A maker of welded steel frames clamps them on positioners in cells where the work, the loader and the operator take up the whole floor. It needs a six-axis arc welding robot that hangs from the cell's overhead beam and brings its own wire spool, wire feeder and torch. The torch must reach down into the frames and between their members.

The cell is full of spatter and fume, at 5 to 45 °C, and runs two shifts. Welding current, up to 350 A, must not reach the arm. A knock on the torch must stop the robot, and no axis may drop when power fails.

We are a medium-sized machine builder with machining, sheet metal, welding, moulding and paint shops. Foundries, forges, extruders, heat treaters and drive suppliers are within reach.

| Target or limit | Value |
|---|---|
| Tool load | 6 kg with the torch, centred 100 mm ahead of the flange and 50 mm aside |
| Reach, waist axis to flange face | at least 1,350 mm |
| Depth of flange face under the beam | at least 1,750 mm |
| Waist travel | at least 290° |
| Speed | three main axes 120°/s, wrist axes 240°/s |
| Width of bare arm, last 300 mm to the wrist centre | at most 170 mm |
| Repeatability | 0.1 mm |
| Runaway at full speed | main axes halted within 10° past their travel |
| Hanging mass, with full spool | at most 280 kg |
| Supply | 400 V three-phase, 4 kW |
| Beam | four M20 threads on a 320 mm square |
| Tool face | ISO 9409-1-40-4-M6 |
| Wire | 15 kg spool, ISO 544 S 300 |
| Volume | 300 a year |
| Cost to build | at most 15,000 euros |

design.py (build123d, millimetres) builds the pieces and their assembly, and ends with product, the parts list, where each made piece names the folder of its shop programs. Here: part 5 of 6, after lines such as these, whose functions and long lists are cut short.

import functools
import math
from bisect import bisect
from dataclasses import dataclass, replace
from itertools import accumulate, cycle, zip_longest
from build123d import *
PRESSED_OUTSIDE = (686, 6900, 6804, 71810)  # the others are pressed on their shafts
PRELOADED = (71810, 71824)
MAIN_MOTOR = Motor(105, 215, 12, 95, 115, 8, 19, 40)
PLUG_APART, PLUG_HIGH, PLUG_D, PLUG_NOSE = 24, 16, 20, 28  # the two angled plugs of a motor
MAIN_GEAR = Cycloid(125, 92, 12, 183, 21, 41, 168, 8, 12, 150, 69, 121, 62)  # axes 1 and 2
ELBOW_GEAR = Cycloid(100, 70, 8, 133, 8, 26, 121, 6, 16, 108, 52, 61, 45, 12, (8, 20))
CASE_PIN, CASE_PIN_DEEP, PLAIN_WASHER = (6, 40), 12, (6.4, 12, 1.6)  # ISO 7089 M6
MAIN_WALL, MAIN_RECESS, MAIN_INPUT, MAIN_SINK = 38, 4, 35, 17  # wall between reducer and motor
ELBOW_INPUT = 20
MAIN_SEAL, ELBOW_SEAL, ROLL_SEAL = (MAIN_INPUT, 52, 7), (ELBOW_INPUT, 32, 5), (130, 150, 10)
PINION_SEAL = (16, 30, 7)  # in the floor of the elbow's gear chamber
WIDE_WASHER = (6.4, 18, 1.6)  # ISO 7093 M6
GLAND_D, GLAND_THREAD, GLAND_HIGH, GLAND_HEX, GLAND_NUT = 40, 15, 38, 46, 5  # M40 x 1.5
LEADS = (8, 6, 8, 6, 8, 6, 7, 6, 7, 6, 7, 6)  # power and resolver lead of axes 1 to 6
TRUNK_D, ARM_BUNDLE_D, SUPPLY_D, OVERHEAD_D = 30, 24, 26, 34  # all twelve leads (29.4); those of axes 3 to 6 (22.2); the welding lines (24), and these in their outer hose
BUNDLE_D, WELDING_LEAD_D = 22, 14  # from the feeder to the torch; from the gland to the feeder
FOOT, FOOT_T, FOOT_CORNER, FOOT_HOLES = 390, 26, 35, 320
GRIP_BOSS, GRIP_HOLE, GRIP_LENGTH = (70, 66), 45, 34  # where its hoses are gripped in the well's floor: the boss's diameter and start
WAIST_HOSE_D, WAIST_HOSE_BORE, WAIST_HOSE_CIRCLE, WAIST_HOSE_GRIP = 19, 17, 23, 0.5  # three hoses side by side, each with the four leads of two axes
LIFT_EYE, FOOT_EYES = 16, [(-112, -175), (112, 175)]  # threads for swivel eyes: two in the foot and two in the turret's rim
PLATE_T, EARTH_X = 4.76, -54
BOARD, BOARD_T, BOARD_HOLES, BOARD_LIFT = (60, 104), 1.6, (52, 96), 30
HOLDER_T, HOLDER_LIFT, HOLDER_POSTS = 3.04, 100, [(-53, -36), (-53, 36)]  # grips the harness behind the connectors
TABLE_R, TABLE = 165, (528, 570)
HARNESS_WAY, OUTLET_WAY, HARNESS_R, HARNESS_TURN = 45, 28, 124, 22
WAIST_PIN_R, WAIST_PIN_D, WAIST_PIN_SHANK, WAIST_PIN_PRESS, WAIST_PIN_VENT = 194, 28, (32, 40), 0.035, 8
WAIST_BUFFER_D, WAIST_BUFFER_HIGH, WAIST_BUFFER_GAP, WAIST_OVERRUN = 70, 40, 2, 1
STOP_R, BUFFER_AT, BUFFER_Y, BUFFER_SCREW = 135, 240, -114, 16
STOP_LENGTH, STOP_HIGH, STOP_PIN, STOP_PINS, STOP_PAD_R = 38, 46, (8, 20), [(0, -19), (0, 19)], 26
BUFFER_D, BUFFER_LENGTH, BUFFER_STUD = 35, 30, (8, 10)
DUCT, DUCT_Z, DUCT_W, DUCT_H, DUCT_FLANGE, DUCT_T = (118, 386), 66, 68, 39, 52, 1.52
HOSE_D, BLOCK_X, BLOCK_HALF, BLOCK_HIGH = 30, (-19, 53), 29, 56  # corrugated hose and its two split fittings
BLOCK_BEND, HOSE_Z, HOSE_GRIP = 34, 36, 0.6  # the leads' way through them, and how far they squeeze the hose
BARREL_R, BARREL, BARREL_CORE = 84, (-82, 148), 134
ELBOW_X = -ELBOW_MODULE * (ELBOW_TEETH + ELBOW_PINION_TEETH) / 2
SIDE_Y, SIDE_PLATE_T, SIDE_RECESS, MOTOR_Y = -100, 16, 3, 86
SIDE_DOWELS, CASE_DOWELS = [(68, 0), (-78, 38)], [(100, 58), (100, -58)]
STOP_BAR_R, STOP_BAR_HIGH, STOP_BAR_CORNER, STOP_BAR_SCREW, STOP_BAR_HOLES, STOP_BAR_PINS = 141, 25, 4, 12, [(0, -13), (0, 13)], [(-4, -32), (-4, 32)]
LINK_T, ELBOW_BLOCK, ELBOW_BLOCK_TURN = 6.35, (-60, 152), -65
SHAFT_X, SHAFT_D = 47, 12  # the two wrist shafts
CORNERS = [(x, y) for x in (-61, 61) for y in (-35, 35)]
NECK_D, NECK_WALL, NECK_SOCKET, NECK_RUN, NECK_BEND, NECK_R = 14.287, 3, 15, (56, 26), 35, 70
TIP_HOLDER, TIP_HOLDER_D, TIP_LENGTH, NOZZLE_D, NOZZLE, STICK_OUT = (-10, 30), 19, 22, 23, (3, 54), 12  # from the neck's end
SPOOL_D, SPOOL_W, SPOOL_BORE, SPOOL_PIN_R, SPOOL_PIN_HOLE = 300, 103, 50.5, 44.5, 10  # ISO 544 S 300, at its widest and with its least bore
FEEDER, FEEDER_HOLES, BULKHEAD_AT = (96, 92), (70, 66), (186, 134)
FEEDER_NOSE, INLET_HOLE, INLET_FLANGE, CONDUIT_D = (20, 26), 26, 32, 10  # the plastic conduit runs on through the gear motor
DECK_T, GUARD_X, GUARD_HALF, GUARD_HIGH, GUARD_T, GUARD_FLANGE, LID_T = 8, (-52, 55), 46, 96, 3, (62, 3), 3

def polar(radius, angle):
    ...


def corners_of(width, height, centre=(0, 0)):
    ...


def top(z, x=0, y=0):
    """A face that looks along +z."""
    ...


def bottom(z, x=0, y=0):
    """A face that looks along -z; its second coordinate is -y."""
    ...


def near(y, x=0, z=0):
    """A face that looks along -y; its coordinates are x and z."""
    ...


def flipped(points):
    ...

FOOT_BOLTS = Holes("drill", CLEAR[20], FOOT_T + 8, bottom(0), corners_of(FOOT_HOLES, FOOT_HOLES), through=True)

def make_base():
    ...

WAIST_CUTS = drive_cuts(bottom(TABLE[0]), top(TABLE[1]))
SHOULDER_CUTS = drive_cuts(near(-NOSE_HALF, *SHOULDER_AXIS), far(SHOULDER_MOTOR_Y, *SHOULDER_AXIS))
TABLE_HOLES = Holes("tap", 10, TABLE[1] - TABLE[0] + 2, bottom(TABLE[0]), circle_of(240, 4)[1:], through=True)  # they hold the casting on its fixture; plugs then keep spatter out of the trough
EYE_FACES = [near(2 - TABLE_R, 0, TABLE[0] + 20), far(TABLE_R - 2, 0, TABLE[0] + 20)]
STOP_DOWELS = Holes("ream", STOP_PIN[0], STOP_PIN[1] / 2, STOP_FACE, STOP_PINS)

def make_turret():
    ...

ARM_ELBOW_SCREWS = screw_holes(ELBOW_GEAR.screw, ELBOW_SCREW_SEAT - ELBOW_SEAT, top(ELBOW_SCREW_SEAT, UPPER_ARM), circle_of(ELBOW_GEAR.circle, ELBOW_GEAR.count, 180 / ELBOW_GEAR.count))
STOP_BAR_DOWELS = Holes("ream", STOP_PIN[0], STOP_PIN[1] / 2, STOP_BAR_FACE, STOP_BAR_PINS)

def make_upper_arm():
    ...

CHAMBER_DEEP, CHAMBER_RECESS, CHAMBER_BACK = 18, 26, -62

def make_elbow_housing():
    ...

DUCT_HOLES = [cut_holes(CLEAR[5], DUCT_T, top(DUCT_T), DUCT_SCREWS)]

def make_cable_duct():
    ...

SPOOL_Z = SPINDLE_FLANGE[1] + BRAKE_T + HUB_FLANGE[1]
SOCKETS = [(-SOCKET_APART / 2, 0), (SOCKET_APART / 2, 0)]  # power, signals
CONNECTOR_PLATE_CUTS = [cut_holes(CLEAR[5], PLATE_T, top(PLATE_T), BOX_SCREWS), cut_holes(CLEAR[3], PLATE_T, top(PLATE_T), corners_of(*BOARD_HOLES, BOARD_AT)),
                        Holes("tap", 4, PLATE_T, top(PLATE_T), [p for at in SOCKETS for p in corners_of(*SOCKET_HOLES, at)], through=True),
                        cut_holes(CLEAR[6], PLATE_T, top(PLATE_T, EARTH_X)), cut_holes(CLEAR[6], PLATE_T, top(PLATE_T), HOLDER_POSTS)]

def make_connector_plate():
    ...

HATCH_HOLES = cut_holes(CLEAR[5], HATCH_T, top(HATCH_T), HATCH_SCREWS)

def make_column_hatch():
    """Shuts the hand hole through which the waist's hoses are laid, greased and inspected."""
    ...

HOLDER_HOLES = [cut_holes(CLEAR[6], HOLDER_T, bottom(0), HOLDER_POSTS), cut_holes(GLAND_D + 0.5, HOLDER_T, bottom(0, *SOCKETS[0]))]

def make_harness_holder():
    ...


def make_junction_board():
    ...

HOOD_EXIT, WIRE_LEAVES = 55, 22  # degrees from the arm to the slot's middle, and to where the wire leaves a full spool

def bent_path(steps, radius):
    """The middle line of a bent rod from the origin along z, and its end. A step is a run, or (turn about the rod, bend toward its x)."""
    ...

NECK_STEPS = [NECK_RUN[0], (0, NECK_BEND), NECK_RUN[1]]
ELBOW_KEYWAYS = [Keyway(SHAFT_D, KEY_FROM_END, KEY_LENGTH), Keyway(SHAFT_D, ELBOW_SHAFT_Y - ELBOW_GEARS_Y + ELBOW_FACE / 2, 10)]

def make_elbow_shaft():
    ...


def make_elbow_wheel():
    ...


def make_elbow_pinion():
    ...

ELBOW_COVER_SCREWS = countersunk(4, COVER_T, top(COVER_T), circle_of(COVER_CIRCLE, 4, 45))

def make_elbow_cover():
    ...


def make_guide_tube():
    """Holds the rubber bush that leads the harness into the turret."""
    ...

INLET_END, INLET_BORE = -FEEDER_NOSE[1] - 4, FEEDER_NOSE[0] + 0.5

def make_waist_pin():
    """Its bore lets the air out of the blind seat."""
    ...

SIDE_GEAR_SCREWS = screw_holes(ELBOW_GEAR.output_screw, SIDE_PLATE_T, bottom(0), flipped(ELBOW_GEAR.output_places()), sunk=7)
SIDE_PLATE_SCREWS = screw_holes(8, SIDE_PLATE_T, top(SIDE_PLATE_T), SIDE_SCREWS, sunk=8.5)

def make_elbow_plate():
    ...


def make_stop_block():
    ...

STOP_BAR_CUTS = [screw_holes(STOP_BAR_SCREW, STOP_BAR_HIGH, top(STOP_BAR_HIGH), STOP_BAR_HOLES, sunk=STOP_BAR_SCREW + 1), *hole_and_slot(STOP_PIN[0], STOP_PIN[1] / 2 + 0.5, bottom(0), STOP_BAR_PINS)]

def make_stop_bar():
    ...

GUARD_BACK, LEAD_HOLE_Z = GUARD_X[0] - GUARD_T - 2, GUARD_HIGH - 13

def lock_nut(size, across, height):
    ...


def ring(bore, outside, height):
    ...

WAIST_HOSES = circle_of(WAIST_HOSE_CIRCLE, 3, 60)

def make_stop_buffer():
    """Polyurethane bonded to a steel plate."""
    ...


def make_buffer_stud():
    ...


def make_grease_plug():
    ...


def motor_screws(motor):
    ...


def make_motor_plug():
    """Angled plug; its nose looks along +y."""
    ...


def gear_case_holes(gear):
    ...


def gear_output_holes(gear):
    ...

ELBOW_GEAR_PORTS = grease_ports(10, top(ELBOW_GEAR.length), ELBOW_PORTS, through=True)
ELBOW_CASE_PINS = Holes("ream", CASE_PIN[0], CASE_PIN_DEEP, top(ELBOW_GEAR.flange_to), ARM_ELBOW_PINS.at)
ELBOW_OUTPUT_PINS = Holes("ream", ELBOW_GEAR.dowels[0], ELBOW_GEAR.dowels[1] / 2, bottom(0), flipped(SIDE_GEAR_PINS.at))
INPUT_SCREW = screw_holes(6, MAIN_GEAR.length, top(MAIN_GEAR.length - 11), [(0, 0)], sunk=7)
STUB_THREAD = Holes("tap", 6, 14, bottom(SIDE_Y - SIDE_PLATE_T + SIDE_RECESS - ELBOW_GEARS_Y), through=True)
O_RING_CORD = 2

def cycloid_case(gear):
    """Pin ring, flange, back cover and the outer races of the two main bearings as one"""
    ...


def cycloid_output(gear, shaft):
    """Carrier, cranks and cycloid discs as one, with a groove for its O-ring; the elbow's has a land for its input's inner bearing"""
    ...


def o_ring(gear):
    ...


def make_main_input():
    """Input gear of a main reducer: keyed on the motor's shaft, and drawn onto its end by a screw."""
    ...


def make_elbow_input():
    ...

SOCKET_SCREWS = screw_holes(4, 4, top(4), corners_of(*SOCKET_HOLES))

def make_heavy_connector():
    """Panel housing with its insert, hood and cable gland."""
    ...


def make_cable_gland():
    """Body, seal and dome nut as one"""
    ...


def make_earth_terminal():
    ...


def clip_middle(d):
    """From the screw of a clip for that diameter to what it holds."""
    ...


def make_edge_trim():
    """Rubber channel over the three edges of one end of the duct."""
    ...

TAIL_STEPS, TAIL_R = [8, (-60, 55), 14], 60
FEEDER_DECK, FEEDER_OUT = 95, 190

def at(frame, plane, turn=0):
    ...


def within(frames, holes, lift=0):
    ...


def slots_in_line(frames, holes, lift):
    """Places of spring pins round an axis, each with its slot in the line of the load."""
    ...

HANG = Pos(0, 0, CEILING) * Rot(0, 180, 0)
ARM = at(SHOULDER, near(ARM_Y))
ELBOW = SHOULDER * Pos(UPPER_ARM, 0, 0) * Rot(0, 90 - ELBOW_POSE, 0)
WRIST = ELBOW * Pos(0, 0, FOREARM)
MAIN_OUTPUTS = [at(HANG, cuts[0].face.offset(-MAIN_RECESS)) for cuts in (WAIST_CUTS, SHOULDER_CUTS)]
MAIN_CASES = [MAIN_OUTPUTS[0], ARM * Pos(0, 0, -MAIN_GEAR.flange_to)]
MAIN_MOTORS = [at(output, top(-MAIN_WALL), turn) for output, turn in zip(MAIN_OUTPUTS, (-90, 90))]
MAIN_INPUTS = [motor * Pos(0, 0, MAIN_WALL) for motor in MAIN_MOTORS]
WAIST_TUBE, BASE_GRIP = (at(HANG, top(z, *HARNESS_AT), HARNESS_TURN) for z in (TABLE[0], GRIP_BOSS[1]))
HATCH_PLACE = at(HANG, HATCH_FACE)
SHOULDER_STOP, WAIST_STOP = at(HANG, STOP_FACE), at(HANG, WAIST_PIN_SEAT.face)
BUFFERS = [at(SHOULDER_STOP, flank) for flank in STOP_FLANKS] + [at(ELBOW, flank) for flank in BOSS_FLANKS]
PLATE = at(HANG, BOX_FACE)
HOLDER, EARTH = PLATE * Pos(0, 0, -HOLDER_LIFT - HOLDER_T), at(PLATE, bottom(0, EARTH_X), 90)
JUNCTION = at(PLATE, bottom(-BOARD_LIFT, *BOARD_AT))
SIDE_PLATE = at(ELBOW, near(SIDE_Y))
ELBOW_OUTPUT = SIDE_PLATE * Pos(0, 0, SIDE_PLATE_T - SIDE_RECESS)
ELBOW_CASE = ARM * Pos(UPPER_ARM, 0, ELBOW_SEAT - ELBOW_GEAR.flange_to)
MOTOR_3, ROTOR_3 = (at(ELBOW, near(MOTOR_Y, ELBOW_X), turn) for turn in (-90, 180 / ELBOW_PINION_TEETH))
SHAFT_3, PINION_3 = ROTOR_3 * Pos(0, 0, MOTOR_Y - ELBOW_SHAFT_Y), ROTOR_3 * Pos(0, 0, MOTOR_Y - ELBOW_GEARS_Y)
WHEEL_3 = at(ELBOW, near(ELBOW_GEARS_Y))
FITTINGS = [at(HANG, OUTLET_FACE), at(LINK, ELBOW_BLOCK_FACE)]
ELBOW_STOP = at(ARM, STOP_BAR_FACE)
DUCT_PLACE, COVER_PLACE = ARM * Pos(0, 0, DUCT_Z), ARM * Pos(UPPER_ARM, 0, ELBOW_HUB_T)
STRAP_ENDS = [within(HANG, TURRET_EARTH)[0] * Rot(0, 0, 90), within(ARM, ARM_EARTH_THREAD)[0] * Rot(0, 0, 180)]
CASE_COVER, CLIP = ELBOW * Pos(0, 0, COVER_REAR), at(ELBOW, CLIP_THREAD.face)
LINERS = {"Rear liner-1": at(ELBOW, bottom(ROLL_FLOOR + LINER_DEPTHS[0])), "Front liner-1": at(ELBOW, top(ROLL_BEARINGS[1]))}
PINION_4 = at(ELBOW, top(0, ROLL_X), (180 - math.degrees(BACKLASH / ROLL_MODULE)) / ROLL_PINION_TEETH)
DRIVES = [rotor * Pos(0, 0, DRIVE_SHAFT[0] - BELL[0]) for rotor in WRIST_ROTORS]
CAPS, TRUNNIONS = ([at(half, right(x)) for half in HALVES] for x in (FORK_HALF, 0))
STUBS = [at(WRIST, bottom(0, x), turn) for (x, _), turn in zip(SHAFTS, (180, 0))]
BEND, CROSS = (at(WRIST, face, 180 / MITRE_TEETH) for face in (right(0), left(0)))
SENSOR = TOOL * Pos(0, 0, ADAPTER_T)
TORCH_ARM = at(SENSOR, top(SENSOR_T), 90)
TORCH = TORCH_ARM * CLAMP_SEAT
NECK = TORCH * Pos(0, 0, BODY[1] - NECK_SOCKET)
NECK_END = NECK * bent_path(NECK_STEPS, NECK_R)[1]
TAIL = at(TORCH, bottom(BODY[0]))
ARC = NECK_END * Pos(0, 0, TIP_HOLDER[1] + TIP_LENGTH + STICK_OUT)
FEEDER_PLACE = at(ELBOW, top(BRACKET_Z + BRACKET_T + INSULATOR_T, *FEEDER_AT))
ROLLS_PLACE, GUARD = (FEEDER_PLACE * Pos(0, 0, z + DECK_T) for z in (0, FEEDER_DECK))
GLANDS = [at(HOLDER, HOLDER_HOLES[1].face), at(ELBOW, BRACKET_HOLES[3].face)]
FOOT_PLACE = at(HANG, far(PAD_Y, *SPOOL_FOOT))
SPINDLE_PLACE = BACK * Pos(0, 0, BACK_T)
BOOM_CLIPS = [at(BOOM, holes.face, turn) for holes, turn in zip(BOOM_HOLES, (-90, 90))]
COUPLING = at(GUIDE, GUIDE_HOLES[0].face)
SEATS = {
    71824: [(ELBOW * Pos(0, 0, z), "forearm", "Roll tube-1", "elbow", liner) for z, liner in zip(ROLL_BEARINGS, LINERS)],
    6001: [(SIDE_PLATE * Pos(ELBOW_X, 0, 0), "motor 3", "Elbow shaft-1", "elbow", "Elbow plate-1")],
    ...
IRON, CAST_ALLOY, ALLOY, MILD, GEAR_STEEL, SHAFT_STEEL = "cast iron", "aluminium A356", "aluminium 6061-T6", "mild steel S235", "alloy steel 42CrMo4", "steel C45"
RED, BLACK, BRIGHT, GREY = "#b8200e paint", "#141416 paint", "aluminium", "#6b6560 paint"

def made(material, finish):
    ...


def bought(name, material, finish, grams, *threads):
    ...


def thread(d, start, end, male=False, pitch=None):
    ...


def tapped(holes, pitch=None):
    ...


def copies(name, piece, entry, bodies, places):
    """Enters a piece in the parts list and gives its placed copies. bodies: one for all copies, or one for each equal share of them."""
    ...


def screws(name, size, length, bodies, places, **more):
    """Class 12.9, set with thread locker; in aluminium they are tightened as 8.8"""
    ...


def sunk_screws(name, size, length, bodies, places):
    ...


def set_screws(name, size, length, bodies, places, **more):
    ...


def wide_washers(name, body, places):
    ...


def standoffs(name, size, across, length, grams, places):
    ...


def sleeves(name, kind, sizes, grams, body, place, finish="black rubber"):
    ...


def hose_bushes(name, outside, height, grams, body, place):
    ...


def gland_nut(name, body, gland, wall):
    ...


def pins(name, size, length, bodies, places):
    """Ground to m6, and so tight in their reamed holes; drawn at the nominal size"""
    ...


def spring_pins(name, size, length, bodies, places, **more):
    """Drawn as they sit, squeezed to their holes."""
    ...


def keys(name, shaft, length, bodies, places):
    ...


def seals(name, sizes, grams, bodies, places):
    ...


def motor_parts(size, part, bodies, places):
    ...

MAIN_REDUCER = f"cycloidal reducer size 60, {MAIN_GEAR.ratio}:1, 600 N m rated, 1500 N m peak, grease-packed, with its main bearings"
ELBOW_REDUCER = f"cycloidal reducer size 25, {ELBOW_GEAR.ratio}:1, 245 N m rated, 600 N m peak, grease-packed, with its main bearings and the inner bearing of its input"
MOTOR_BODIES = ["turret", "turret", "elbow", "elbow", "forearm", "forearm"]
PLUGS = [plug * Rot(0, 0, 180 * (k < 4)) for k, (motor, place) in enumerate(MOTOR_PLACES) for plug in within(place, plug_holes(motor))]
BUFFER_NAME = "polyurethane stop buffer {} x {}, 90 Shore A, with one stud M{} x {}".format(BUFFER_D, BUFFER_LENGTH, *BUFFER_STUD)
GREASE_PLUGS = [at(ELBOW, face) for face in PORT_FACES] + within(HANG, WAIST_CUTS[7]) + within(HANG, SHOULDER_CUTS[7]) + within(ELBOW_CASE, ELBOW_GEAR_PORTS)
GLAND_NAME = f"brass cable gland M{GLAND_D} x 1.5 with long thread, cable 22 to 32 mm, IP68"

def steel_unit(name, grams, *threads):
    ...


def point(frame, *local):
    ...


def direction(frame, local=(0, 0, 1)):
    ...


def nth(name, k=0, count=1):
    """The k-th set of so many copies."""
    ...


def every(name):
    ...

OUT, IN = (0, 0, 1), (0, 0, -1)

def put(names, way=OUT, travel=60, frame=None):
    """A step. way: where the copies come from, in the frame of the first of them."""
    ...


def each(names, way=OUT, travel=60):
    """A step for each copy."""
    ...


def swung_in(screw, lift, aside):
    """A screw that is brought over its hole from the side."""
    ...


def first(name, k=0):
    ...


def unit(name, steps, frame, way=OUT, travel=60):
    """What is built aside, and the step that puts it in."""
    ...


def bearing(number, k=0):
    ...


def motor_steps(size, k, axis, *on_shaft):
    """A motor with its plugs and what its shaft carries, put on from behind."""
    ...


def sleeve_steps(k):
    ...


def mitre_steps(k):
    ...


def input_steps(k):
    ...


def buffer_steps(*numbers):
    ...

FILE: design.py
def base_steps():
    stop = [first("Stop block"), *buffer_steps(0, 1)]
    turret = [first("Turret"), *each("Main seal", travel=25), put("Guide tube", IN), put("Waist pin"), put("Waist buffer"),
              put(nth("Stop dowel", 0, 2), travel=20), *unit("shoulder stop", stop, SHOULDER_STOP, OUT, 80), put("Stop block screw", travel=80),
              *each(every("Grease plug")[3:7], travel=20), *each("Eye plug", travel=25), put("Table plug", travel=25)]
    return [first("Base"), put(nth("Main reducer case") + nth("Main reducer output"), IN, 200), put(nth("Main case screw", 0, MAIN_GEAR.count)), put(nth("Main O-ring", 0), IN, 20),
            *unit("turret", turret, HANG, OUT, 80), put(nth("Main output screw", 0, 8)), *motor_steps("Main", 0, 1, *input_steps(0)), put(nth("Main motor screw", 0, 4))]


def arm_steps():
    arm = [first("Upper arm"), put(nth("Stop dowel", 1, 2), travel=20), put("Stop bar", travel=30), put("Stop bar screw"),
           put(nth("Main reducer case", 1) + nth("Main reducer output", 1), IN), put(nth("Main case screw", 1, MAIN_GEAR.count)), put(nth("Main O-ring", 1), IN, 20)]
    return [*unit("upper arm", arm, ARM), put(nth("Main output screw", 1, 8)), *motor_steps("Main", 1, 2, *input_steps(1)), put(nth("Main motor screw", 1, 4))]


def elbow_steps():
    shaft = [first("Elbow shaft"), put(nth("Shaft key", 0), travel=10), put("Pinion key", travel=10), put("Elbow pinion", travel=40), put(nth("Set screw", 3), travel=10), put(bearing(6001), travel=20)]
    reducer = [{"put": every("Elbow reducer case") + every("Elbow reducer output") + every("Elbow reducer input")}, put(every("Grease plug")[7:], travel=20), put("Elbow O-ring", IN, 40)]
    # The plate lies on its rim while the output's dowels are pressed through it, so that the reducer's bearings take none of the force.
    gearbox = [first("Elbow plate"), put("Elbow seal", travel=20), put(bearing(6804), IN, 20), *unit("elbow reducer", reducer, SIDE_PLATE), put("Elbow output screw"), put("Elbow output dowel", travel=30),
               put("Elbow wheel", IN, 30), put("Wheel washer", travel=10), put("Wheel screw"), *unit("elbow shaft", shaft, SHAFT_3, IN, 50)]
    housing = [first("Elbow housing"), *each(list(LINERS)), put("Pinion seal"), *buffer_steps(2, 3),
               put(nth("Housing dowel", 0, 2), travel=20), put(nth("Housing dowel", 1, 2), travel=20), *unit("elbow gearbox", gearbox, SIDE_PLATE, OUT, 170), put("Elbow plate screw"),
               *motor_steps("Elbow", 0, 3, *sleeve_steps(0)), put("Elbow motor screw"), *each(nth("Grease plug", 0, 3), travel=20)]
    return [*unit("elbow", housing, ELBOW_CASE, IN, 70), put("Elbow case washer"), put("Elbow case screw"), put("Elbow case dowel"), put("Elbow cover"), put("Elbow cover screw"),
            put("Hose post", travel=110), put("Fitting link"), put("Post screw", travel=190), put("Link bush", travel=20)]


def roll_steps():
    tube = [first("Roll tube"), put(bearing(71824, 1), IN, 210), put("Bell dowel", IN, 20), put("Tube dowel", travel=20)]
    wheel = [first("Roll wheel"), put("Ring spring", IN, 20, ELBOW), put("Roll ring", IN, 20)]
    pinion = [first("Roll pinion"), put(bearing(6002), travel=20), put(bearing(6806), IN, 20)]
    generator = [put("Roll wave generator", IN, 30), *each("Hub screw", travel=10)]
    return [*unit("roll tube", tube, ELBOW, OUT, 230), put(nth("Roll seal", 0), IN, 30), put(bearing(71824, 0), IN), put("Roll shim", IN), *unit("roll wheel", wheel, ELBOW, IN), *unit("roll pinion", pinion, PINION_4, IN),
            *unit("gear cover", [first("Gear cover"), put(nth("Roll seal", 1), IN, 20)], CASE_COVER, IN), put("Gear cover screw"), put("Roll reducer housing", IN),
            put("Roll flexspline"), put(nth("Cup dowel", 0, 3), travel=20), put(nth("Cup screw", 0, 6)), put("Roll circular spline"), put("Roll spline screw"), *motor_steps("Roll", 0, 4, *generator), put("Roll motor screw")]


def forearm_steps():
    shafts = [step for k in (0, 1) for step in unit(f"drive shaft {k + 5}", [
        first("Drive shaft", k), put(bearing(6901, k), IN, 280), put(every("Shaft key")[1 + 2 * k:3 + 2 * k], travel=10), put(nth("Shaft sleeve", k)),
        put(every("Set screw")[4 + k::2], travel=10)], DRIVES[k], IN, 320)]
    return [*unit("forearm", [first("Forearm"), *shafts, put("Wrist dowel", travel=20), put("Tie rod", travel=30)], ELBOW, OUT, 290), put("Motor bell", IN), put("Tie nut", travel=30),
            *(step for k in (0, 1) for step in (*motor_steps("Wrist", k, 5 + k, *sleeve_steps(k + 1)), put(nth("Wrist motor screw", k, 4))))]


def hand_steps():
    shaft = [first("Hand shaft"), put(bearing(6901, 6), IN, 30), *mitre_steps(5), put(bearing(6901, 7), travel=30), put(nth("Wave key", 1), travel=10)]
    cross = [first("Cross shaft"), *mitre_steps(3), put(bearing(688, 1), travel=15), put(bearing(6900), IN, 30), *mitre_steps(4)]  # a slotted drift then presses the 6900 into the hand by its outer ring
    flange = [first("Tool flange"), put("Flange dowel", travel=20), put(every("Flange bearing inner") + every("Flange bearing outer"), IN, 30), put("Flange housing", IN, 40), put("Flange hub", IN, 30),
              put("Twist flexspline", travel=30), put("Twist dowel", travel=20), put("Flange screw"), put("Twist circular spline", travel=20), put(nth("Spline screw", 1, 6))]
    return [first("Hand"), *unit("hand shaft", shaft, WRIST, OUT, 80), put("Bearing retainer", travel=30), put("Retainer screw"), put("Twist wave generator", IN, 30), put(nth("Circlip", 1), IN, 10),
            *unit("flange", flange, WRIST, OUT, 30), *unit("flange ring", [first("Flange ring"), put("Flange seal", IN, 15)], WRIST, OUT, 30), put("Ring screw"),
            put(bearing(71810, 0), travel=30), put(bearing(71810, 1), travel=30), *unit("cross shaft", cross, CROSS, OUT, 50),
            put(bearing(686), travel=30), put("Bend pilot", travel=20), put("Bend flexspline", travel=40), put(nth("Cup dowel", 1, 3), travel=20), put(nth("Cup screw", 1, 6)), *each(nth("Wrist plug", 2, 2), travel=15)]


def wrist_steps():
    bend = [first("Bend shaft"), put(nth("Wave key", 0), travel=10), put("Bend wave generator", IN, 30), put(nth("Circlip", 0), IN, 20), *mitre_steps(2), put(bearing(688, 0), travel=15)]
    stubs = [step for k in (0, 1) for step in unit(f"stub {k + 5}", [
        first("Mitre stub", k), put(bearing(6901, 3 + 2 * k), IN, 40), put(bearing(6901, 2 + 2 * k), travel=45), *mitre_steps(k), put(nth("Shaft key", 5 + k), travel=10)], STUBS[k], OUT, 90)]
    caps = [step for k in (0, 1) for step in (put(nth("Cheek cap", k), travel=20), put(nth("Cap screw", k, 6)), put(nth("Wrist plug", k), travel=15))]
    cheeks = [unit(f"cheek {k + 1}", [first("Fork half", k), put(nth("Trunnion", k), IN, 30), put(nth("Trunnion screw", k, 6)), put(nth("Bend shim", k), IN, 30)], TRUNNIONS[k], OUT, 80) for k in (0, 1)]
    wrist = [*hand_steps(), *cheeks[0], put("Fork dowel", travel=20), *cheeks[1], put(nth("Fork screw", 0), travel=90), put(nth("Fork screw", 1), travel=90),
             put("Blanking screw"), put("Bend circular spline"), put(nth("Spline screw", 0, 6)), *unit("bend shaft", bend, BEND), *stubs, *caps]
    return [*unit("wrist", wrist, WRIST), *(swung_in(screw, 28, (0, math.copysign(50, -y), 0)) for screw, (_, y) in zip(every("Wrist screw"), CORNERS)), *each(nth("Wrist plug", 1, 2), travel=15)]


def torch_steps():
    brazed = {"group": "torch core", "steps": [first("Torch body"), put("Torch neck", travel=30), put("Tip holder", travel=30)]}
    torch = [brazed, {"put": ["@torch core"]}, {"put": every("Neck sleeve"), "in_place": "threaded"}, put("Torch handle", IN, 200), put("Handle key", travel=10),
             put("Contact tip", travel=20), put("Nozzle insulator", travel=80), put("Gas nozzle", travel=70)]
    holder = [first("Torch arm"), put(nth("Torch dowel", 2, 2), IN, 20), put("Torch clamp", (-1, 0, 0), 30), put("Clamp fixing screw")]
    sensor = [first("Crash sensor"), put(nth("Torch dowel", 0, 2), IN, 20), put(nth("Torch dowel", 1, 2), travel=20)]
    return [put("Torch adapter", travel=30), put("Adapter screw"), *unit("crash sensor", sensor, SENSOR), put("Sensor screw"),
            *unit("torch holder", holder, TORCH_ARM), put("Torch arm screw"), *unit("torch", torch, TORCH, OUT, 200), put("Clamp screw"), put("Torch tail", travel=30)]


def panel_steps():
    holder = [first("Harness holder"), put(nth("Cable gland", 0), travel=30), put("Holder nut", travel=30)]
    panel = [first("Connector plate"), put("Standoff"), put("Standoff screw"), put("Power connector"), put("Signal connector"), put("Connector screw"), put("Junction board"), put("Board screw"),
             put(nth("Earth terminal"), travel=10), put("Earth screw", travel=20), put("Earth nut", travel=20),
             put("Holder post", IN), put(nth("Holder screw", 0, 2)), *unit("harness holder", holder, HOLDER, IN), put(nth("Holder screw", 1, 2))]
    # The harness, in its three hoses, is fed in from the foot, and led by a hand in the hand hole to the guide tube, which the waist brings there. Then the split bushes close round them.
    return [put("Harness grip", travel=50), put("Base grip", IN), put("Column hatch"), put("Hatch screw"), *unit("connector panel", panel, PLATE, OUT, 170), put("Plate screw")]


def dress_steps():
    stand = [first("Spool foot"), put("Spool post"), put("Spool arm"), put("Spool back"), put("Conduit bar", IN), put("Hose boom"), put("Spool spindle"), put("Spindle screw"),
             put("Overhead clip", travel=20), put("Supply clip", travel=20), *each("Boom screw"), *each("Boom spacer", travel=40), *each("Boom nut", travel=20)]
    hub = [first("Spool hub"), put("Spool pin", travel=20)]
    fittings = [step for k in (0, 1) for step in (put(nth("Hose fitting", k)), put(nth("Fitting cap", k), (0, -1, 0), 20), put(nth("Fitting tie", k, 2)), put(nth("Fitting screw", k, 2)))]
    return [*each(every("Earth terminal")[1:], travel=10), *each("Strap screw", travel=20), *unit("cable duct", [first("Cable duct"), *each("Edge trim", (-1, 0, 0), 15)], DUCT_PLACE), put("Duct screw"), *fittings,
            put("Harness clip", travel=20), put("Clip screw"), put("Feeder bracket", OUT, 140), put("Bracket screw"), put(nth("Cable gland", 1), travel=30), put("Bracket nut", travel=30),
            put("Feeder insulator"), put("Inlet bush"), put("Feeder gearmotor"), put(nth("Insulating bush", 0, 4), travel=15), put(nth("Feeder washer", 0, 4), travel=10), put("Feeder screw"),
            put("Plate insulator"), put("Feeder rolls"), put(nth("Insulating bush", 2, 2), travel=15), put(nth("Feeder washer", 2, 2), travel=10), put("Rolls screw", travel=100),
            *unit("feeder hood", [first("Feeder hood"), put("Hood insert", travel=15)], GUARD, OUT, 110), put("Hood screw"), put("Feeder lid", travel=20), put("Lid screw", travel=20),
            *unit("spool stand", stand, FOOT_PLACE), put("Spool foot screw"), put("Conduit coupling", travel=30), put("Coupling nut", travel=20), put("Brake washer", travel=130),
            *unit("spool hub", hub, SPINDLE_PLACE, OUT, 130), put("Thrust disc"), put("Brake spring"), put("Brake nut"), put("Wire spool", travel=130), put("Hub nut", travel=30), put("Spool cover", travel=140), put(every("Star knob") + every("Knob stud")),
            *(swung_in(bolt, 75, (x, y, 0)) for bolt, (x, y) in zip(every("Foot bolt"), FOOT_BOLTS.at))]


def joins():
    pairs = [pair for number, rows in SEATS.items() for k, row in enumerate(rows) for outer, pair in enumerate(zip(bearing(number, k), row[2::2])) if number in PRELOADED or outer == (number in PRESSED_OUTSIDE)]
    dowels = {"Housing dowel": 4 * ["Elbow housing-1"], "Flange dowel": ["Tool flange-1"], "Wrist dowel": 2 * ["Forearm-1"], "Bell dowel": ["Roll tube-1"], "Tube dowel": ["Roll tube-1"], "Spool pin": ["Spool hub-1"],
              "Elbow case dowel": 2 * ["Elbow reducer case-1"], "Elbow output dowel": 2 * ["Elbow reducer output-1"], "Stop dowel": 2 * ["Turret-1"] + 2 * ["Upper arm-1"],
              "Cup dowel": 3 * ["Roll pinion-1"] + 3 * ["Hand-1"], "Twist dowel": 3 * ["Tool flange-1"], "Torch dowel": 4 * ["Crash sensor-1"] + 2 * ["Torch arm-1"]}
    pairs += [*zip(every("Main seal"), 2 * ["Turret-1"]), ("Elbow seal-1", "Elbow plate-1"), *zip(every("Roll seal"), ["Front liner-1", "Gear cover-1"]),
              *zip(every("Trunnion"), every("Fork half")), ("Roll reducer housing-1", "Gear cover-1"), ("Pinion seal-1", "Elbow housing-1"), *zip(every("Hood insert"), 3 * ["Feeder hood-1"]),
              ("Flange seal-1", "Flange ring-1"), ("Flange bearing inner-1", "Tool flange-1"), ("Bend pilot-1", "Hand-1"), ("Torch handle-1", "Torch body-1"),
              ("Guide tube-1", "Turret-1"), ("Harness grip-1", "Guide tube-1"), ("Base grip-1", "Base-1"), ("Link bush-1", "Fitting link-1"),
              ("Waist pin-1", "Turret-1"), ("Waist buffer-1", "Waist pin-1"),
              *zip(every("Gear pin"), every("Mitre gear")), *(pair for name, holders in dowels.items() for pair in zip(every(name), holders))]
    welds = [("Spool foot-1", "Spool post-1"), ("Spool post-1", "Spool arm-1"), ("Spool arm-1", "Spool back-1"), ("Spool arm-1", "Conduit bar-1"), ("Spool post-1", "Hose boom-1")]
    seams = [("Torch neck-1", "Torch body-1"), ("Tip holder-1", "Torch neck-1")]
    return [*([*pair, "press"] for pair in pairs), *([*pair, "weld"] for pair in welds), *([*pair, "solder"] for pair in seams),
            *([trim, "Cable duct-1", "glue"] for trim in every("Edge trim")), *([liner, "Elbow housing-1", "glue"] for liner in LINERS),
            ["Handle key-1", "Torch handle-1", "glue"], ["Torch clamp-1", "Torch handle-1", "clamp"]]


def via(body, frame, place, way):
    return [body, point(frame, *place), direction(frame, way)]


def cable(d, finish, *through):
    return {"d": d, "finish": finish, "through": list(through)}


def at_plug(k):
    """The end of a lead in the k-th plug."""
    return via(MOTOR_BODIES[k // 2], PLUGS[k], (0, PLUG_NOSE, PLUG_HIGH), (0, -1, 0))


def beside(middle, lay):
    """A lead that keeps its side of a middle line. lay: its radius and angle at each point."""
    through, ahead, side = [], Vector(middle[0][2]), Vector(0, 1, 0)
    for (body, place, way), (u, v) in zip(middle, (polar(*spot) for spot in lay)):
        behind, ahead = ahead, Vector(way)
        side -= (behind + ahead) * (side.dot(ahead) / (1 + behind.dot(ahead)))
        through.append([body, [round(c, 2) for c in Vector(place) + side * u + ahead.cross(side) * v], way])
    return through


# The harness's middle line between drum and column: degrees on from its two bushes, how much further out, height, lean.
WAIST_BOW = [(0, 0, GRIP_BOSS[1], 0), (0, 0, GRIP_BOSS[1] + GRIP_LENGTH, 0), (12, 1, 169, 41), (34, 1, 203, 67), (62, 2, 244, 45), (75, 4, 314, 0),
             (62, 2, 384, -45), (34, 1, 425, -67), (12, 1, 459, -41), (0, 0, TABLE[0], 0), (0, 0, TABLE[1], 0)]


def in_trough(outward=0, aside=0):
    """The way of a hose or lead that keeps so far off that line."""
    return [via("ground" if z < 400 else "turret", HANG * Rot(0, 0, HARNESS_TURN + turn) * Pos(HARNESS_R + out, 0, z) * Rot(-lean, 0, 0), (outward, aside, 0), OUT) for turn, out, z, lean in WAIST_BOW]


def in_waist_hose(k):
    """The k-th lead lies against the wall of its hose; axes 1 and 4, 2 and 5, and 3 and 6 share one."""
    spot = polar((WAIST_HOSE_BORE - LEADS[k]) / 2, (0, 95, 180, -95)[k % 2 + 2 * (k // 6)])
    return in_trough(*(a + b for a, b in zip(WAIST_HOSES[k // 2 % 3], spot)))


def through_fitting(k):
    body, low = ("turret", "elbow")[k], HOSE_Z - BLOCK_BEND
    way = [((0, 0, low), OUT), ((BLOCK_BEND - polar(BLOCK_BEND, 45)[0], 0, low + polar(BLOCK_BEND, 45)[1]), (1, 0, 1)), ((BLOCK_BEND, 0, HOSE_Z), (1, 0, 0)), ((BLOCK_X[1], 0, HOSE_Z), (1, 0, 0))]
    return [via(body, FITTINGS[k], *step) for step in way]


def backward(through):
    return [[body, place, [-v for v in way]] for body, place, way in through[::-1]]


TRUNK_LAY = [(4.7, 120), (11.2, 140), (4.7, 240), (11.2, 260), (4.7, 0), *((11.2, angle) for angle in (20, 60, 100, 180, 220, 300, 340))]
ARM_LAY = [*TRUNK_LAY[:4], (0, 0), *((7.6, 20 + 360 * k / 7) for k in range(7))]

def harness():
    """Twelve leads, laced side by side, from the base's connectors to the motors; their plugs are crimped on after they are drawn in."""
    black, along, gland = "black rubber", (1, 0, 0), [via("ground", GLANDS[0], (0, 0, z), OUT) for z in (-GLAND_THREAD, GLAND_HIGH)]
    # Between its two bushes the harness runs in three greased hoses of polyamide braid, a bow of 570 that bends at 80 or more over the waist's whole range
    inlet = [*gland, via("ground", HANG, (-2, -10, 70), (5, 2, -6)), via("ground", HANG, (74, 26, 20), (2, 1, 0))]
    trunk = [*inlet, *in_trough()]
    # The hose slides in the duct: 270 + 268 + 480 long. It bends at 92 or more over the elbow's whole range, and so swings wide over the hub
    shoulder = via("upper arm", DUCT_PLACE, (-20, -27, 54), (20, 4, -1))
    loop = (((464, -37, 16), (9, -11, -1)), ((553, -90, 37), (29, -3, 14)), ((626, -50, 90), (12, 25, 15)), ((619, 39, 119), (-16, 27, 2)))
    hose = [*through_fitting(0)[2:], shoulder, *(via("upper arm", DUCT_PLACE, (x, 0, 18), along) for x in DUCT),
            *(via("upper arm" if place[2] < 60 else "elbow", DUCT_PLACE, place, way) for place, way in loop), *backward(through_fitting(1)[2:])]
    sleeve = [via("elbow", FITTINGS[1], (0, 0, -LINK_T), IN), via("elbow", ELBOW, (-28, -190, 156), (10, 10, 1)), via("elbow", ELBOW, (76, -76, 158), (6, 8, -4)), via("elbow", ELBOW, (155, 58, 30), (1, 2, -6)),
              *(via("elbow", CLIP * Pos(*clip_middle(ARM_BUNDLE_D)), (0, y, 0), (0, -1, 0)) for y in (12, -16))]
    arm = [via("turret", HANG, (119, 8, 608), (1, -10, 0)), via("turret", HANG, (129, -28, 597), (2, -10, -5)), via("turret", FITTINGS[0], (0, 0, -114), OUT),
           *through_fitting(0)[:2], *hose, *backward(through_fitting(1)[:2]), *sleeve]
    rear = [*arm, via("elbow", ELBOW, (186, 84, -270), IN), via("elbow", ELBOW, (125, 35, -335), (-2, -1, 0))]  # with slack for the roll
    routes = [[], [via("turret", HANG, (165, 30, 690), (3, 0, 2))], [*arm[:-2], via("elbow", ELBOW, (95, 112, -24), (-3, 1, 0))], arm,
              [*rear, via("forearm", ELBOW, (25, -20, -350), (-1, 0, 0)), via("forearm", ELBOW, (-8, 28, -350), (1, 2, 0))], [*rear, via("forearm", ELBOW, (0, -15, -335), (-2, -1, 0))]]
    starts = [via("ground", PLATE, (*SOCKETS[0], -14), IN), via("ground", JUNCTION, (-6, 0, BOARD_T), OUT)]
    laid = [beside([starts[k % 2], *trunk, *routes[k // 2]], (1 + len(trunk)) * [TRUNK_LAY[k]] + len(routes[k // 2]) * [ARM_LAY[k]]) for k in range(len(LEADS))]
    leads = [cable(d, black, *laid[k][:1 + len(inlet)], *in_waist_hose(k), *laid[k][1 + len(trunk):], at_plug(k)) for k, d in enumerate(LEADS)]
    strap = [via("turret", STRAP_ENDS[0], (13, 0, 2), along), via("turret", FITTINGS[0], (10, 42, 22), (3, 0, 1)), via("turret", FITTINGS[0], (85, 18, 40), (10, -1, 2)),
             via("upper arm", DUCT_PLACE, (-23, -9, 54), (20, 4, -1)), via("upper arm", DUCT_PLACE, (95, 18, 20), (10, 1, -5)), via("upper arm", STRAP_ENDS[1], (13, 0, 2), (-1, 0, 0))]
    return [*leads, *(cable(WAIST_HOSE_D, "black plastic", *in_trough(*spot)) for spot in WAIST_HOSES), cable(HOSE_D, black, *hose), cable(ARM_BUNDLE_D, black, *sleeve), cable(4, black, *strap),
            cable(12, "grey rubber", via("ground", PLATE, (*SOCKETS[1], -14), IN), via("ground", JUNCTION, (0, 0, 0), OUT)),
            cable(4, "#9bb92b plastic", via("ground", EARTH, (13, 0, 2), along), via("ground", PLATE, (-44, -22, -20), (1, 0, -1)), via("ground", PLATE, (-32, -24, -14), OUT))]


def welding_lines():
    tail, tail_end = bent_path(TAIL_STEPS, TAIL_R)
    bulkhead = lambda x, y: via("elbow", GLANDS[1], (x, y, -GLAND_THREAD), IN)
    line = lambda side, x, y: cable(8, "white plastic", bulkhead(4.5, side * 6.5), via("elbow", ELBOW, (x, y, 200), OUT), via("elbow", ELBOW, (100, 163, 294), (-3, 1, 2)))
    along = lambda frame, path, *shares: [via("flange", frame, tuple(path @ share), tuple(path % share)) for share in shares]
    liner = backward(along(TAIL, tail, 0, 0.5, 1)) + along(NECK, bent_path(NECK_STEPS, NECK_R)[0], 0, 0.4, 0.6, 0.8, 1)
    tip = via("flange", NECK_END, (0, 0, TIP_HOLDER[1] - 6), OUT)
    upper, lower = ([via("turret", clip * Pos(*clip_middle(d)), (0, y, 0), (0, 1, 0)) for y in (-14, 14)] for clip, d in zip(BOOM_CLIPS, (OVERHEAD_D, SUPPLY_D)))
    # From the ceiling to the boom the hose is 1300 long, with a spare turn on the cell's balancer; with the waist at 165 degrees the way round the column is 1030
    spare = [((227, 116, 0), OUT), ((298, 201, 104), (7, 7, -1)), ((466, 175, 52), (4, -9, -1)), ((350, 11, 77), (-10, 1, 1)), ((262, 67, 216), (4, 3, 9))]
    overhead = [*(via("ground", HANG, *spot) for spot in spare), via("turret", HANG, (384, 101, 347), (7, 0, 8)), *upper]
    # From the boom to the feeder it is a free loop of 1150; their clip and gland are 920 apart at the most
    loop = [via("turret", HANG, (566, 386, 860), (6, 8, 2)), via("elbow", ELBOW, (-59, 499, -83), (9, -1, -5)), via("elbow", ELBOW, (138, 290, -173), (3, -9, -1))]
    # The wire's conduit is a free loop of 1700; with the shoulder at -20 and the elbow at 135, where it is tightest, it bends at 165
    conduit = [via("turret", HANG, (-10, 493, 1097), (19, 6, 3)), via("upper arm", HANG, (294, 632, 1157), (19, 6, 0)), via("upper arm", HANG, (611, 635, 1007), (15, -5, -13)),
               via("elbow", ELBOW, (-87, 379, -176), (6, -18, -5)), via("elbow", ELBOW, (28, 204, -154), (13, -12, 10))]
    # The torch bundle is a free loop of 1250 on the forearm's far side; roll 180 and twist 360 together need 1010, and leave it bends of 100
    bundle = [via(body, ELBOW, *spot) for body, *spot in (("elbow", (87, 204, 349), (-3, 15, 13)), ("elbow", (43, 494, 417), (-8, 17, 7)), ("forearm", (-49, 565, 508), (-1, 0, 1)),
                                                          ("forearm", (-135, 498, 594), (-8, -17, 7)), ("forearm", (-143, 343, 600), (5, -18, -6)), ("flange", (-77, 181, 532), (5, -19, -4)))]
    return [
        cable(1, "copper", via("turret", SPINDLE_PLACE, (*polar(SPOOL_D / 2 - 16, WIRE_LEAVES), SPOOL_Z + SPOOL_W / 2), (*polar(1, 90 + WIRE_LEAVES), 0)), via("turret", COUPLING, (0, 0, -16), OUT)),
        cable(CONDUIT_D, "#1f6fb5 plastic", via("turret", COUPLING, (0, 0, 52), OUT), *conduit, *(via("elbow", FEEDER_PLACE, (0, 0, z), OUT) for z in (INLET_END, FEEDER_DECK + DECK_T))),
        cable(OVERHEAD_D, "black rubber", *overhead),
        cable(8, "#1f4fa5 plastic", *beside(overhead, 6 * [(OVERHEAD_D / 2 + 4, 0)] + 2 * [(0, 0)])),  # the air line is tied on outside as far as the boom
        cable(SUPPLY_D, "#f0c419 rubber", upper[1], via("turret", HANG, (470, 370, 490), (-9, -1, 4)), *lower),
        cable(SUPPLY_D, "black rubber", lower[1], *loop, via("elbow", GLANDS[1], (0, 0, GLAND_HIGH + 2), IN), bulkhead(0, 0)),
        line(-1, 200, 128), line(1, 184, 112),
        cable(WELDING_LEAD_D, "black rubber", bulkhead(-5, 0), via("elbow", ELBOW, (182, 175, 92), (0, 4, 1)), via("elbow", ELBOW, (160, 250, 135), (-2, 2, 3)), via("elbow", GUARD, (14, 104, 52), (-1, -1, 2)),
              *(via("elbow", GUARD, (0, y, LEAD_HOLE_Z), (0, -1, 0)) for y in (GUARD_HALF + GUARD_T, 18))),
        cable(7, "grey rubber", bulkhead(8.5, 0), via("elbow", ELBOW, (200, 225, 78), (-1, 5, 0)), via("elbow", FEEDER_PLACE, (14, FEEDER[1] / 2 + 104, FEEDER_DECK / 2), (-1, 0, 0))),
        cable(BUNDLE_D, "#16233f rubber", via("elbow", ROLLS_PLACE, (0, 0, FEEDER_OUT), OUT), *bundle, via("flange", TAIL * tail_end, (0, 0, 0), IN)),
        cable(4, "steel", *liner, tip),
        cable(1, "copper", tip, via("flange", ARC, (0, 0, 0), OUT)),
        cable(5, "black rubber", via("flange", SENSOR, (-36, 36, 8), (-1, 1, 0)), via("flange", TAIL, (0, -16, 10), OUT)),
    ]


# Supply, from the control cabinet through the two heavy connectors on the base:
#   400 V three-phase, 4 kVA, fused there; one servo amplifier for each motor. The cabinet's two-channel emergency stop brakes with the motors, closes the brakes, and then cuts the amplifiers (category 1).
#   Motors 1, 2: 4.5 A (peak 11 A), 4 x 1 mm2. Motor 3: 2.3 A (6 A), 4 x 0.75 mm2, in screened 8 mm leads. Motors 4 to 6: 1 A (2 A), 4 x 0.5 mm2, in 7 mm leads. All from the power connector.
#   Brakes: each has its own 24 V output and release button in the cabinet, 0.5 A on axes 1 to 3, 0.3 A on axes 4 to 6; signal connector, junction board (a fuse and a 33 V suppressor each), a pair in the motor's lead.
#   Resolvers: 7 V at 10 kHz from each amplifier; signal connector, junction board, screened 6 mm leads of three twisted pairs; a fourth pair leads the motor's thermal protector to its amplifier.
#   The cabinet counts the resolvers' turns, with a battery, and is set to zero at the gauge holes. It also keeps the torch's tail off the fork: beyond 65 degrees of bend, a quarter of the twist is barred,
#   and roll and twist together stay within one turn each way, for the torch bundle.
#   Earth: stud on the connector plate; a core in each motor's lead, which earths the link that the motor is screwed to; a sleeved 2.5 mm2 strap from the turret to the upper arm; the screens through the board's posts.
# From the welding source through the overhead hose and the gland on the feeder's bracket: the 350 A welding lead to the feeder's torch socket; 42 V 3 A and tacho for the feed motor;
#   shielding gas and blow-out air (the two white lines; their valves are at the source); and the crash sensor's break contact, which lies in the stop chain.
#   The torch bundle takes these on, with the wire in its liner. The welding current returns from the work by the cell's own lead; a monitor in the robot's earth cuts the source if any strays.
def cables():
    return harness() + welding_lines()


if __name__ == "__main__":
    assembly = Compound(children=[
        # ---- Base and waist
        *copies("Base", make_base(), made(IRON, RED), "ground", HANG),  # Base
        *screws("Foot bolt", 20, 70, "ground", [HANG * Pos(x, y, FOOT_T) for x, y in FOOT_BOLTS.at], hosted=True),  # Foot bolt
        *copies("Turret", make_turret(), made(IRON, RED), "turret", HANG),  # Turret
        *copies("Guide tube", make_guide_tube(), made(SHAFT_STEEL, "steel"), "turret", WAIST_TUBE),  # Guide tube
        *hose_bushes("Harness grip", HARNESS_WAY + 0.5, 46, 44, "turret", WAIST_TUBE * Pos(0, 0, -4)),  # Harness grip
        *hose_bushes("Base grip", GRIP_HOLE + 1, GRIP_LENGTH, 34, "ground", BASE_GRIP),  # Base grip
        *copies("Column hatch", make_column_hatch(), made(MILD, RED), "ground", HATCH_PLACE),  # Column hatch
        *screws("Hatch screw", 5, 12, "ground", within(HATCH_PLACE, HATCH_HOLES)),  # Hatch screw
        *copies("Stop block", make_stop_block(), made(SHAFT_STEEL, "blackened steel"), "turret", SHOULDER_STOP),  # Stop block
        *pins("Stop dowel", *STOP_PIN, ["turret", "upper arm"], within(HANG, STOP_DOWELS, -STOP_DOWELS.depth) + within(ARM, STOP_BAR_DOWELS, -STOP_BAR_DOWELS.depth)),  # Stop dowel
        *screws("Stop block screw", BUFFER_SCREW, 70, "turret", SHOULDER_STOP * Pos(0, 0, STOP_HIGH)),  # Stop block screw
        *copies("Stop buffer", make_stop_buffer(), bought(BUFFER_NAME, "rubber", "#7a2412 rubber", 33), ["turret", "elbow"], BUFFERS),  # Stop buffer
        *copies("Buffer stud", make_buffer_stud(), bought(BUFFER_NAME, MILD, "zinc steel", 19, thread(BUFFER_STUD[0], (0, 0, 0), (0, 0, -BUFFER_STUD[1]), True)), ["turret", "elbow"], BUFFERS),  # Buffer stud
        *copies("Waist pin", make_waist_pin(), made(GEAR_STEEL, "blackened steel"), "turret", WAIST_STOP),  # Waist pin
        *sleeves("Waist buffer", "polyurethane buffer sleeve, 95 Shore A,", (WAIST_PIN_D - 0.5, WAIST_BUFFER_D, WAIST_BUFFER_HIGH), 155, "turret", WAIST_STOP, "#7a2412 rubber"),  # Waist buffer
        *set_screws("Eye plug", LIFT_EYE, 16, "turret", [at(HANG, face) for face in EYE_FACES], finish="zinc steel"),  # Eye plug
        *set_screws("Table plug", TABLE_HOLES.d, 10, "turret", [at(HANG, top(TABLE[1] - 1, *p)) for p in flipped(TABLE_HOLES.at)], finish="zinc steel"),  # Table plug
        *copies("Connector plate", make_connector_plate(), made(MILD, "zinc steel"), "ground", PLATE),  # Connector plate
        *screws("Plate screw", 5, 16, "ground", within(PLATE, CONNECTOR_PLATE_CUTS[0])),  # Plate screw
        *copies("Power connector", make_heavy_connector(), bought("heavy-duty connector size 10 B, 18 contacts and earth, 16 A 500 V, keyed, with hood", "aluminium A380", "grey paint", 420), "ground", PLATE * Pos(*SOCKETS[0], PLATE_T)),  # Power connector
        *copies("Signal connector", make_heavy_connector(), bought("heavy-duty connector size 10 B, three modules of 25 contacts and earth, 4 A 50 V, keyed, with hood", "aluminium A380", "grey paint", 420), "ground", PLATE * Pos(*SOCKETS[1], PLATE_T)),  # Signal connector
        *screws("Connector screw", 4, 8, "ground", within([PLATE * Pos(*p, PLATE_T) for p in SOCKETS], SOCKET_SCREWS)),  # Connector screw
        *copies("Earth terminal", make_earth_terminal(), bought("crimp ring terminal M6, 1.5-2.5 mm2", "copper", "tin", 1.1), ["ground", "turret", "upper arm"], [EARTH, *STRAP_ENDS]),  # Earth terminal
        *screws("Strap screw", 6, 10, ["turret", "upper arm"], [end * Pos(0, 0, 0.8) for end in STRAP_ENDS]),  # Strap screw
        *screws("Earth screw", 6, 16, "ground", EARTH * Pos(0, 0, 0.8)),  # Earth screw
        *copies("Earth nut", lock_nut(6, 10, 5.2), {"bought": "ISO7040 M6"}, "ground", within(PLATE, CONNECTOR_PLATE_CUTS[3])),  # Earth nut
        *standoffs("Standoff", 3, 5.5, BOARD_LIFT, 5.9, [JUNCTION * Pos(*p, -BOARD_LIFT) for p in corners_of(*BOARD_HOLES)]),  # Standoff
        *screws("Standoff screw", 3, 10, "ground", within(PLATE, CONNECTOR_PLATE_CUTS[1])),  # Standoff screw
        *copies("Junction board", make_junction_board(), made("FR4", "green plastic"), "ground", JUNCTION),  # Junction board
        *screws("Board screw", 3, 8, "ground", [JUNCTION * Pos(*p, BOARD_T) for p in corners_of(*BOARD_HOLES)]),  # Board screw
        *standoffs("Holder post", 6, 10, HOLDER_LIFT, 68, [PLATE * Pos(*p, -HOLDER_LIFT) for p in HOLDER_POSTS]),  # Holder post
        *copies("Harness holder", make_harness_holder(), made(MILD, "zinc steel"), "ground", HOLDER),  # Harness holder
        *screws("Holder screw", 6, 12, "ground", within(PLATE, CONNECTOR_PLATE_CUTS[4]) + within(HOLDER, HOLDER_HOLES[0])),  # Holder screw
        *copies("Cable gland", make_cable_gland(), bought(GLAND_NAME, "brass C360", "nickel", 230, thread(GLAND_D, (0, 0, 0), (0, 0, -GLAND_THREAD), True, 1.5)), ["ground", "elbow"], GLANDS),  # Cable gland
        *gland_nut("Holder nut", "ground", GLANDS[0], HOLDER_T),  # Holder nut

        # ---- Drives of axes 1 and 2
        *copies("Main reducer case", cycloid_case(MAIN_GEAR), steel_unit(MAIN_REDUCER, 4200), ["ground", "upper arm"], MAIN_CASES),  # Main reducer case
        *copies("Main reducer output", cycloid_output(MAIN_GEAR, MAIN_INPUT), steel_unit(MAIN_REDUCER, 4600, tapped(gear_output_holes(MAIN_GEAR))), "turret", MAIN_OUTPUTS),  # Main reducer output
        *copies("Main reducer input", make_main_input(), steel_unit(MAIN_REDUCER, 550), ["motor 1", "motor 2"], MAIN_INPUTS),  # Main reducer input
        *screws("Input screw", 6, 60, ["motor 1", "motor 2"], within(MAIN_INPUTS, INPUT_SCREW)),  # Input screw
        *screws("Main case screw", MAIN_GEAR.screw, 35, ["ground", "upper arm"], within(MAIN_CASES, gear_case_holes(MAIN_GEAR))),  # Main case screw
        *screws("Main output screw", MAIN_GEAR.output_screw, 40, "turret", within(HANG, WAIST_CUTS[5]) + within(HANG, SHOULDER_CUTS[5])),  # Main output screw
        *copies("Main O-ring", o_ring(MAIN_GEAR), {"bought": f"ORING {MAIN_GEAR.o_ring}x{O_RING_CORD}"}, "turret", [output * Pos(0, 0, 0.3 * O_RING_CORD) for output in MAIN_OUTPUTS]),  # Main O-ring
        *seals("Main seal", MAIN_SEAL, 13, "turret", [output * Pos(0, 0, -MAIN_SEAL[2]) for output in MAIN_OUTPUTS]),  # Main seal
        *motor_parts("Main", "stator", "turret", MAIN_MOTORS),  # Main motor stator
        *motor_parts("Main", "brake", "turret", MAIN_MOTORS),  # Main motor brake
        *motor_parts("Main", "resolver", "turret", MAIN_MOTORS),  # Main motor resolver
        *motor_parts("Main", "rotor", ["motor 1", "motor 2"], MAIN_MOTORS),  # Main motor rotor
        *screws("Main motor screw", MAIN_MOTOR.screw, 25, "turret", within(MAIN_MOTORS, motor_screws(MAIN_MOTOR))),  # Main motor screw
        *copies("Motor plug", make_motor_plug(), bought("angled motor plug, keyed, 630 V 14 A, with its socket on an M16 x 1.5 stem", "zinc", "nickel", 60, thread(16, (0, 0, 0), (0, 0, -7), True, 1.5)), MOTOR_BODIES, PLUGS),  # Motor plug

        # ---- Upper arm and elbow
        *copies("Upper arm", make_upper_arm(), made(CAST_ALLOY, RED), "upper arm", ARM),  # Upper arm
        *copies("Stop bar", make_stop_bar(), made(SHAFT_STEEL, "blackened steel"), "upper arm", ELBOW_STOP),  # Stop bar
        *screws("Stop bar screw", STOP_BAR_SCREW, 30, "upper arm", within(ELBOW_STOP, STOP_BAR_CUTS[0])),  # Stop bar screw
        *copies("Cable duct", make_cable_duct(), made("steel DC01", RED), "upper arm", DUCT_PLACE),  # Cable duct
        *copies("Edge trim", make_edge_trim(), bought("rubber edge trim for 1.5 mm sheet, 130 long", "rubber", "black rubber", 4), "upper arm", [at(DUCT_PLACE, top(0, x), turn) for x, turn in zip(DUCT, (0, 180))]),  # Edge trim
        *screws("Duct screw", 5, 8, "upper arm", within(DUCT_PLACE, DUCT_HOLES[0])),  # Duct screw
        *copies("Elbow cover", make_elbow_cover(), made(ALLOY, RED), "upper arm", COVER_PLACE),  # Elbow cover
        *sunk_screws("Elbow cover screw", 4, 16, "upper arm", within(COVER_PLACE, ELBOW_COVER_SCREWS)),  # Elbow cover screw
        *copies("Elbow reducer case", cycloid_case(ELBOW_GEAR), steel_unit(ELBOW_REDUCER, 1700, tapped(gear_case_holes(ELBOW_GEAR)), tapped(ELBOW_GEAR_PORTS)), "upper arm", ELBOW_CASE),  # Elbow reducer case
        *copies("Elbow reducer output", cycloid_output(ELBOW_GEAR, ELBOW_INPUT), steel_unit(ELBOW_REDUCER, 2100, tapped(gear_output_holes(ELBOW_GEAR))), "elbow", ELBOW_OUTPUT),  # Elbow reducer output
        *copies("Elbow reducer input", make_elbow_input(), steel_unit(ELBOW_REDUCER, 150, tapped(STUB_THREAD)), "elbow wheel", ELBOW_OUTPUT),  # Elbow reducer input
        *copies("Elbow case washer", ring(*PLAIN_WASHER), {"bought": "ISO7089 M6"}, "upper arm", within(ARM, ARM_ELBOW_SCREWS)),  # Elbow case washer
        *screws("Elbow case screw", ELBOW_GEAR.screw, 40, "upper arm", within(ARM, ARM_ELBOW_SCREWS, PLAIN_WASHER[2])),  # Elbow case screw
        *spring_pins("Elbow case dowel", *CASE_PIN, "upper arm", slots_in_line(ELBOW_CASE, ELBOW_CASE_PINS, CASE_PIN[1] - ELBOW_CASE_PINS.depth)),  # Elbow case dowel
        *spring_pins("Elbow output dowel", *ELBOW_GEAR.dowels, "elbow", slots_in_line(ELBOW_OUTPUT, ELBOW_OUTPUT_PINS, ELBOW_GEAR.dowels[1] - ELBOW_OUTPUT_PINS.depth)),  # Elbow output dowel
        *copies("Elbow O-ring", o_ring(ELBOW_GEAR), {"bought": f"ORING {ELBOW_GEAR.o_ring}x{O_RING_CORD}"}, "elbow", ELBOW_OUTPUT * Pos(0, 0, 0.3 * O_RING_CORD)),  # Elbow O-ring
        *copies("Elbow housing", make_elbow_housing(), made(CAST_ALLOY, RED), "elbow", ELBOW),  # Elbow housing
        *copies("Elbow plate", make_elbow_plate(), made(ALLOY, RED), "elbow", SIDE_PLATE),  # Elbow plate
        *seals("Elbow seal", ELBOW_SEAL, 6, "elbow", ELBOW_OUTPUT * Pos(0, 0, -ELBOW_SEAL[2])),  # Elbow seal
        *seals("Pinion seal", PINION_SEAL, 6, "elbow", at(ELBOW, near(SIDE_Y + CHAMBER_RECESS + PINION_SEAL[2], ELBOW_X))),  # Pinion seal
        *copies("Grease plug", make_grease_plug(), bought("taper screw plug DIN906 M10x1, steel, hexagon socket 5", MILD, "blackened steel", 3.9, thread(10, (0, 0, 0), (0, 0, -8), True, 1)), 3 * ["elbow"] + 4 * ["turret"] + 2 * ["upper arm"], GREASE_PLUGS),  # Grease plug
        *screws("Elbow output screw", ELBOW_GEAR.output_screw, 20, "elbow", within(SIDE_PLATE, SIDE_GEAR_SCREWS)),  # Elbow output screw
        *screws("Elbow plate screw", 8, 20, "elbow", within(SIDE_PLATE, SIDE_PLATE_SCREWS)),  # Elbow plate screw
        *pins("Housing dowel", 6, 16, "elbow", [SIDE_PLATE * Pos(*p, -9) for p in SIDE_DOWELS] + [at(ELBOW, bottom(BARREL[0] + 9, *p)) for p in CASE_DOWELS]),  # Housing dowel
        *copies("Elbow wheel", make_elbow_wheel(), made(GEAR_STEEL, "steel"), "elbow wheel", WHEEL_3),  # Elbow wheel
        *wide_washers("Wheel washer", "elbow wheel", at(WHEEL_3, bottom(0))),  # Wheel washer
        *screws("Wheel screw", 6, 12, "elbow wheel", at(WHEEL_3, bottom(-WIDE_WASHER[2]))),  # Wheel screw
        *copies("Elbow pinion", make_elbow_pinion(), made(GEAR_STEEL, "steel"), "motor 3", PINION_3),  # Elbow pinion
        *copies("Elbow shaft", make_elbow_shaft(), made(SHAFT_STEEL, "steel"), "motor 3", SHAFT_3),  # Elbow shaft
        *keys("Pinion key", SHAFT_D, ELBOW_KEYWAYS[1].length, "motor 3", SHAFT_3 * ELBOW_KEYWAYS[1].place()),  # Pinion key
        *motor_parts("Elbow", "stator", "elbow", MOTOR_3),  # Elbow motor stator
        *motor_parts("Elbow", "brake", "elbow", MOTOR_3),  # Elbow motor brake
        *motor_parts("Elbow", "resolver", "elbow", MOTOR_3),  # Elbow motor resolver
        *motor_parts("Elbow", "rotor", "motor 3", ROTOR_3),  # Elbow motor rotor
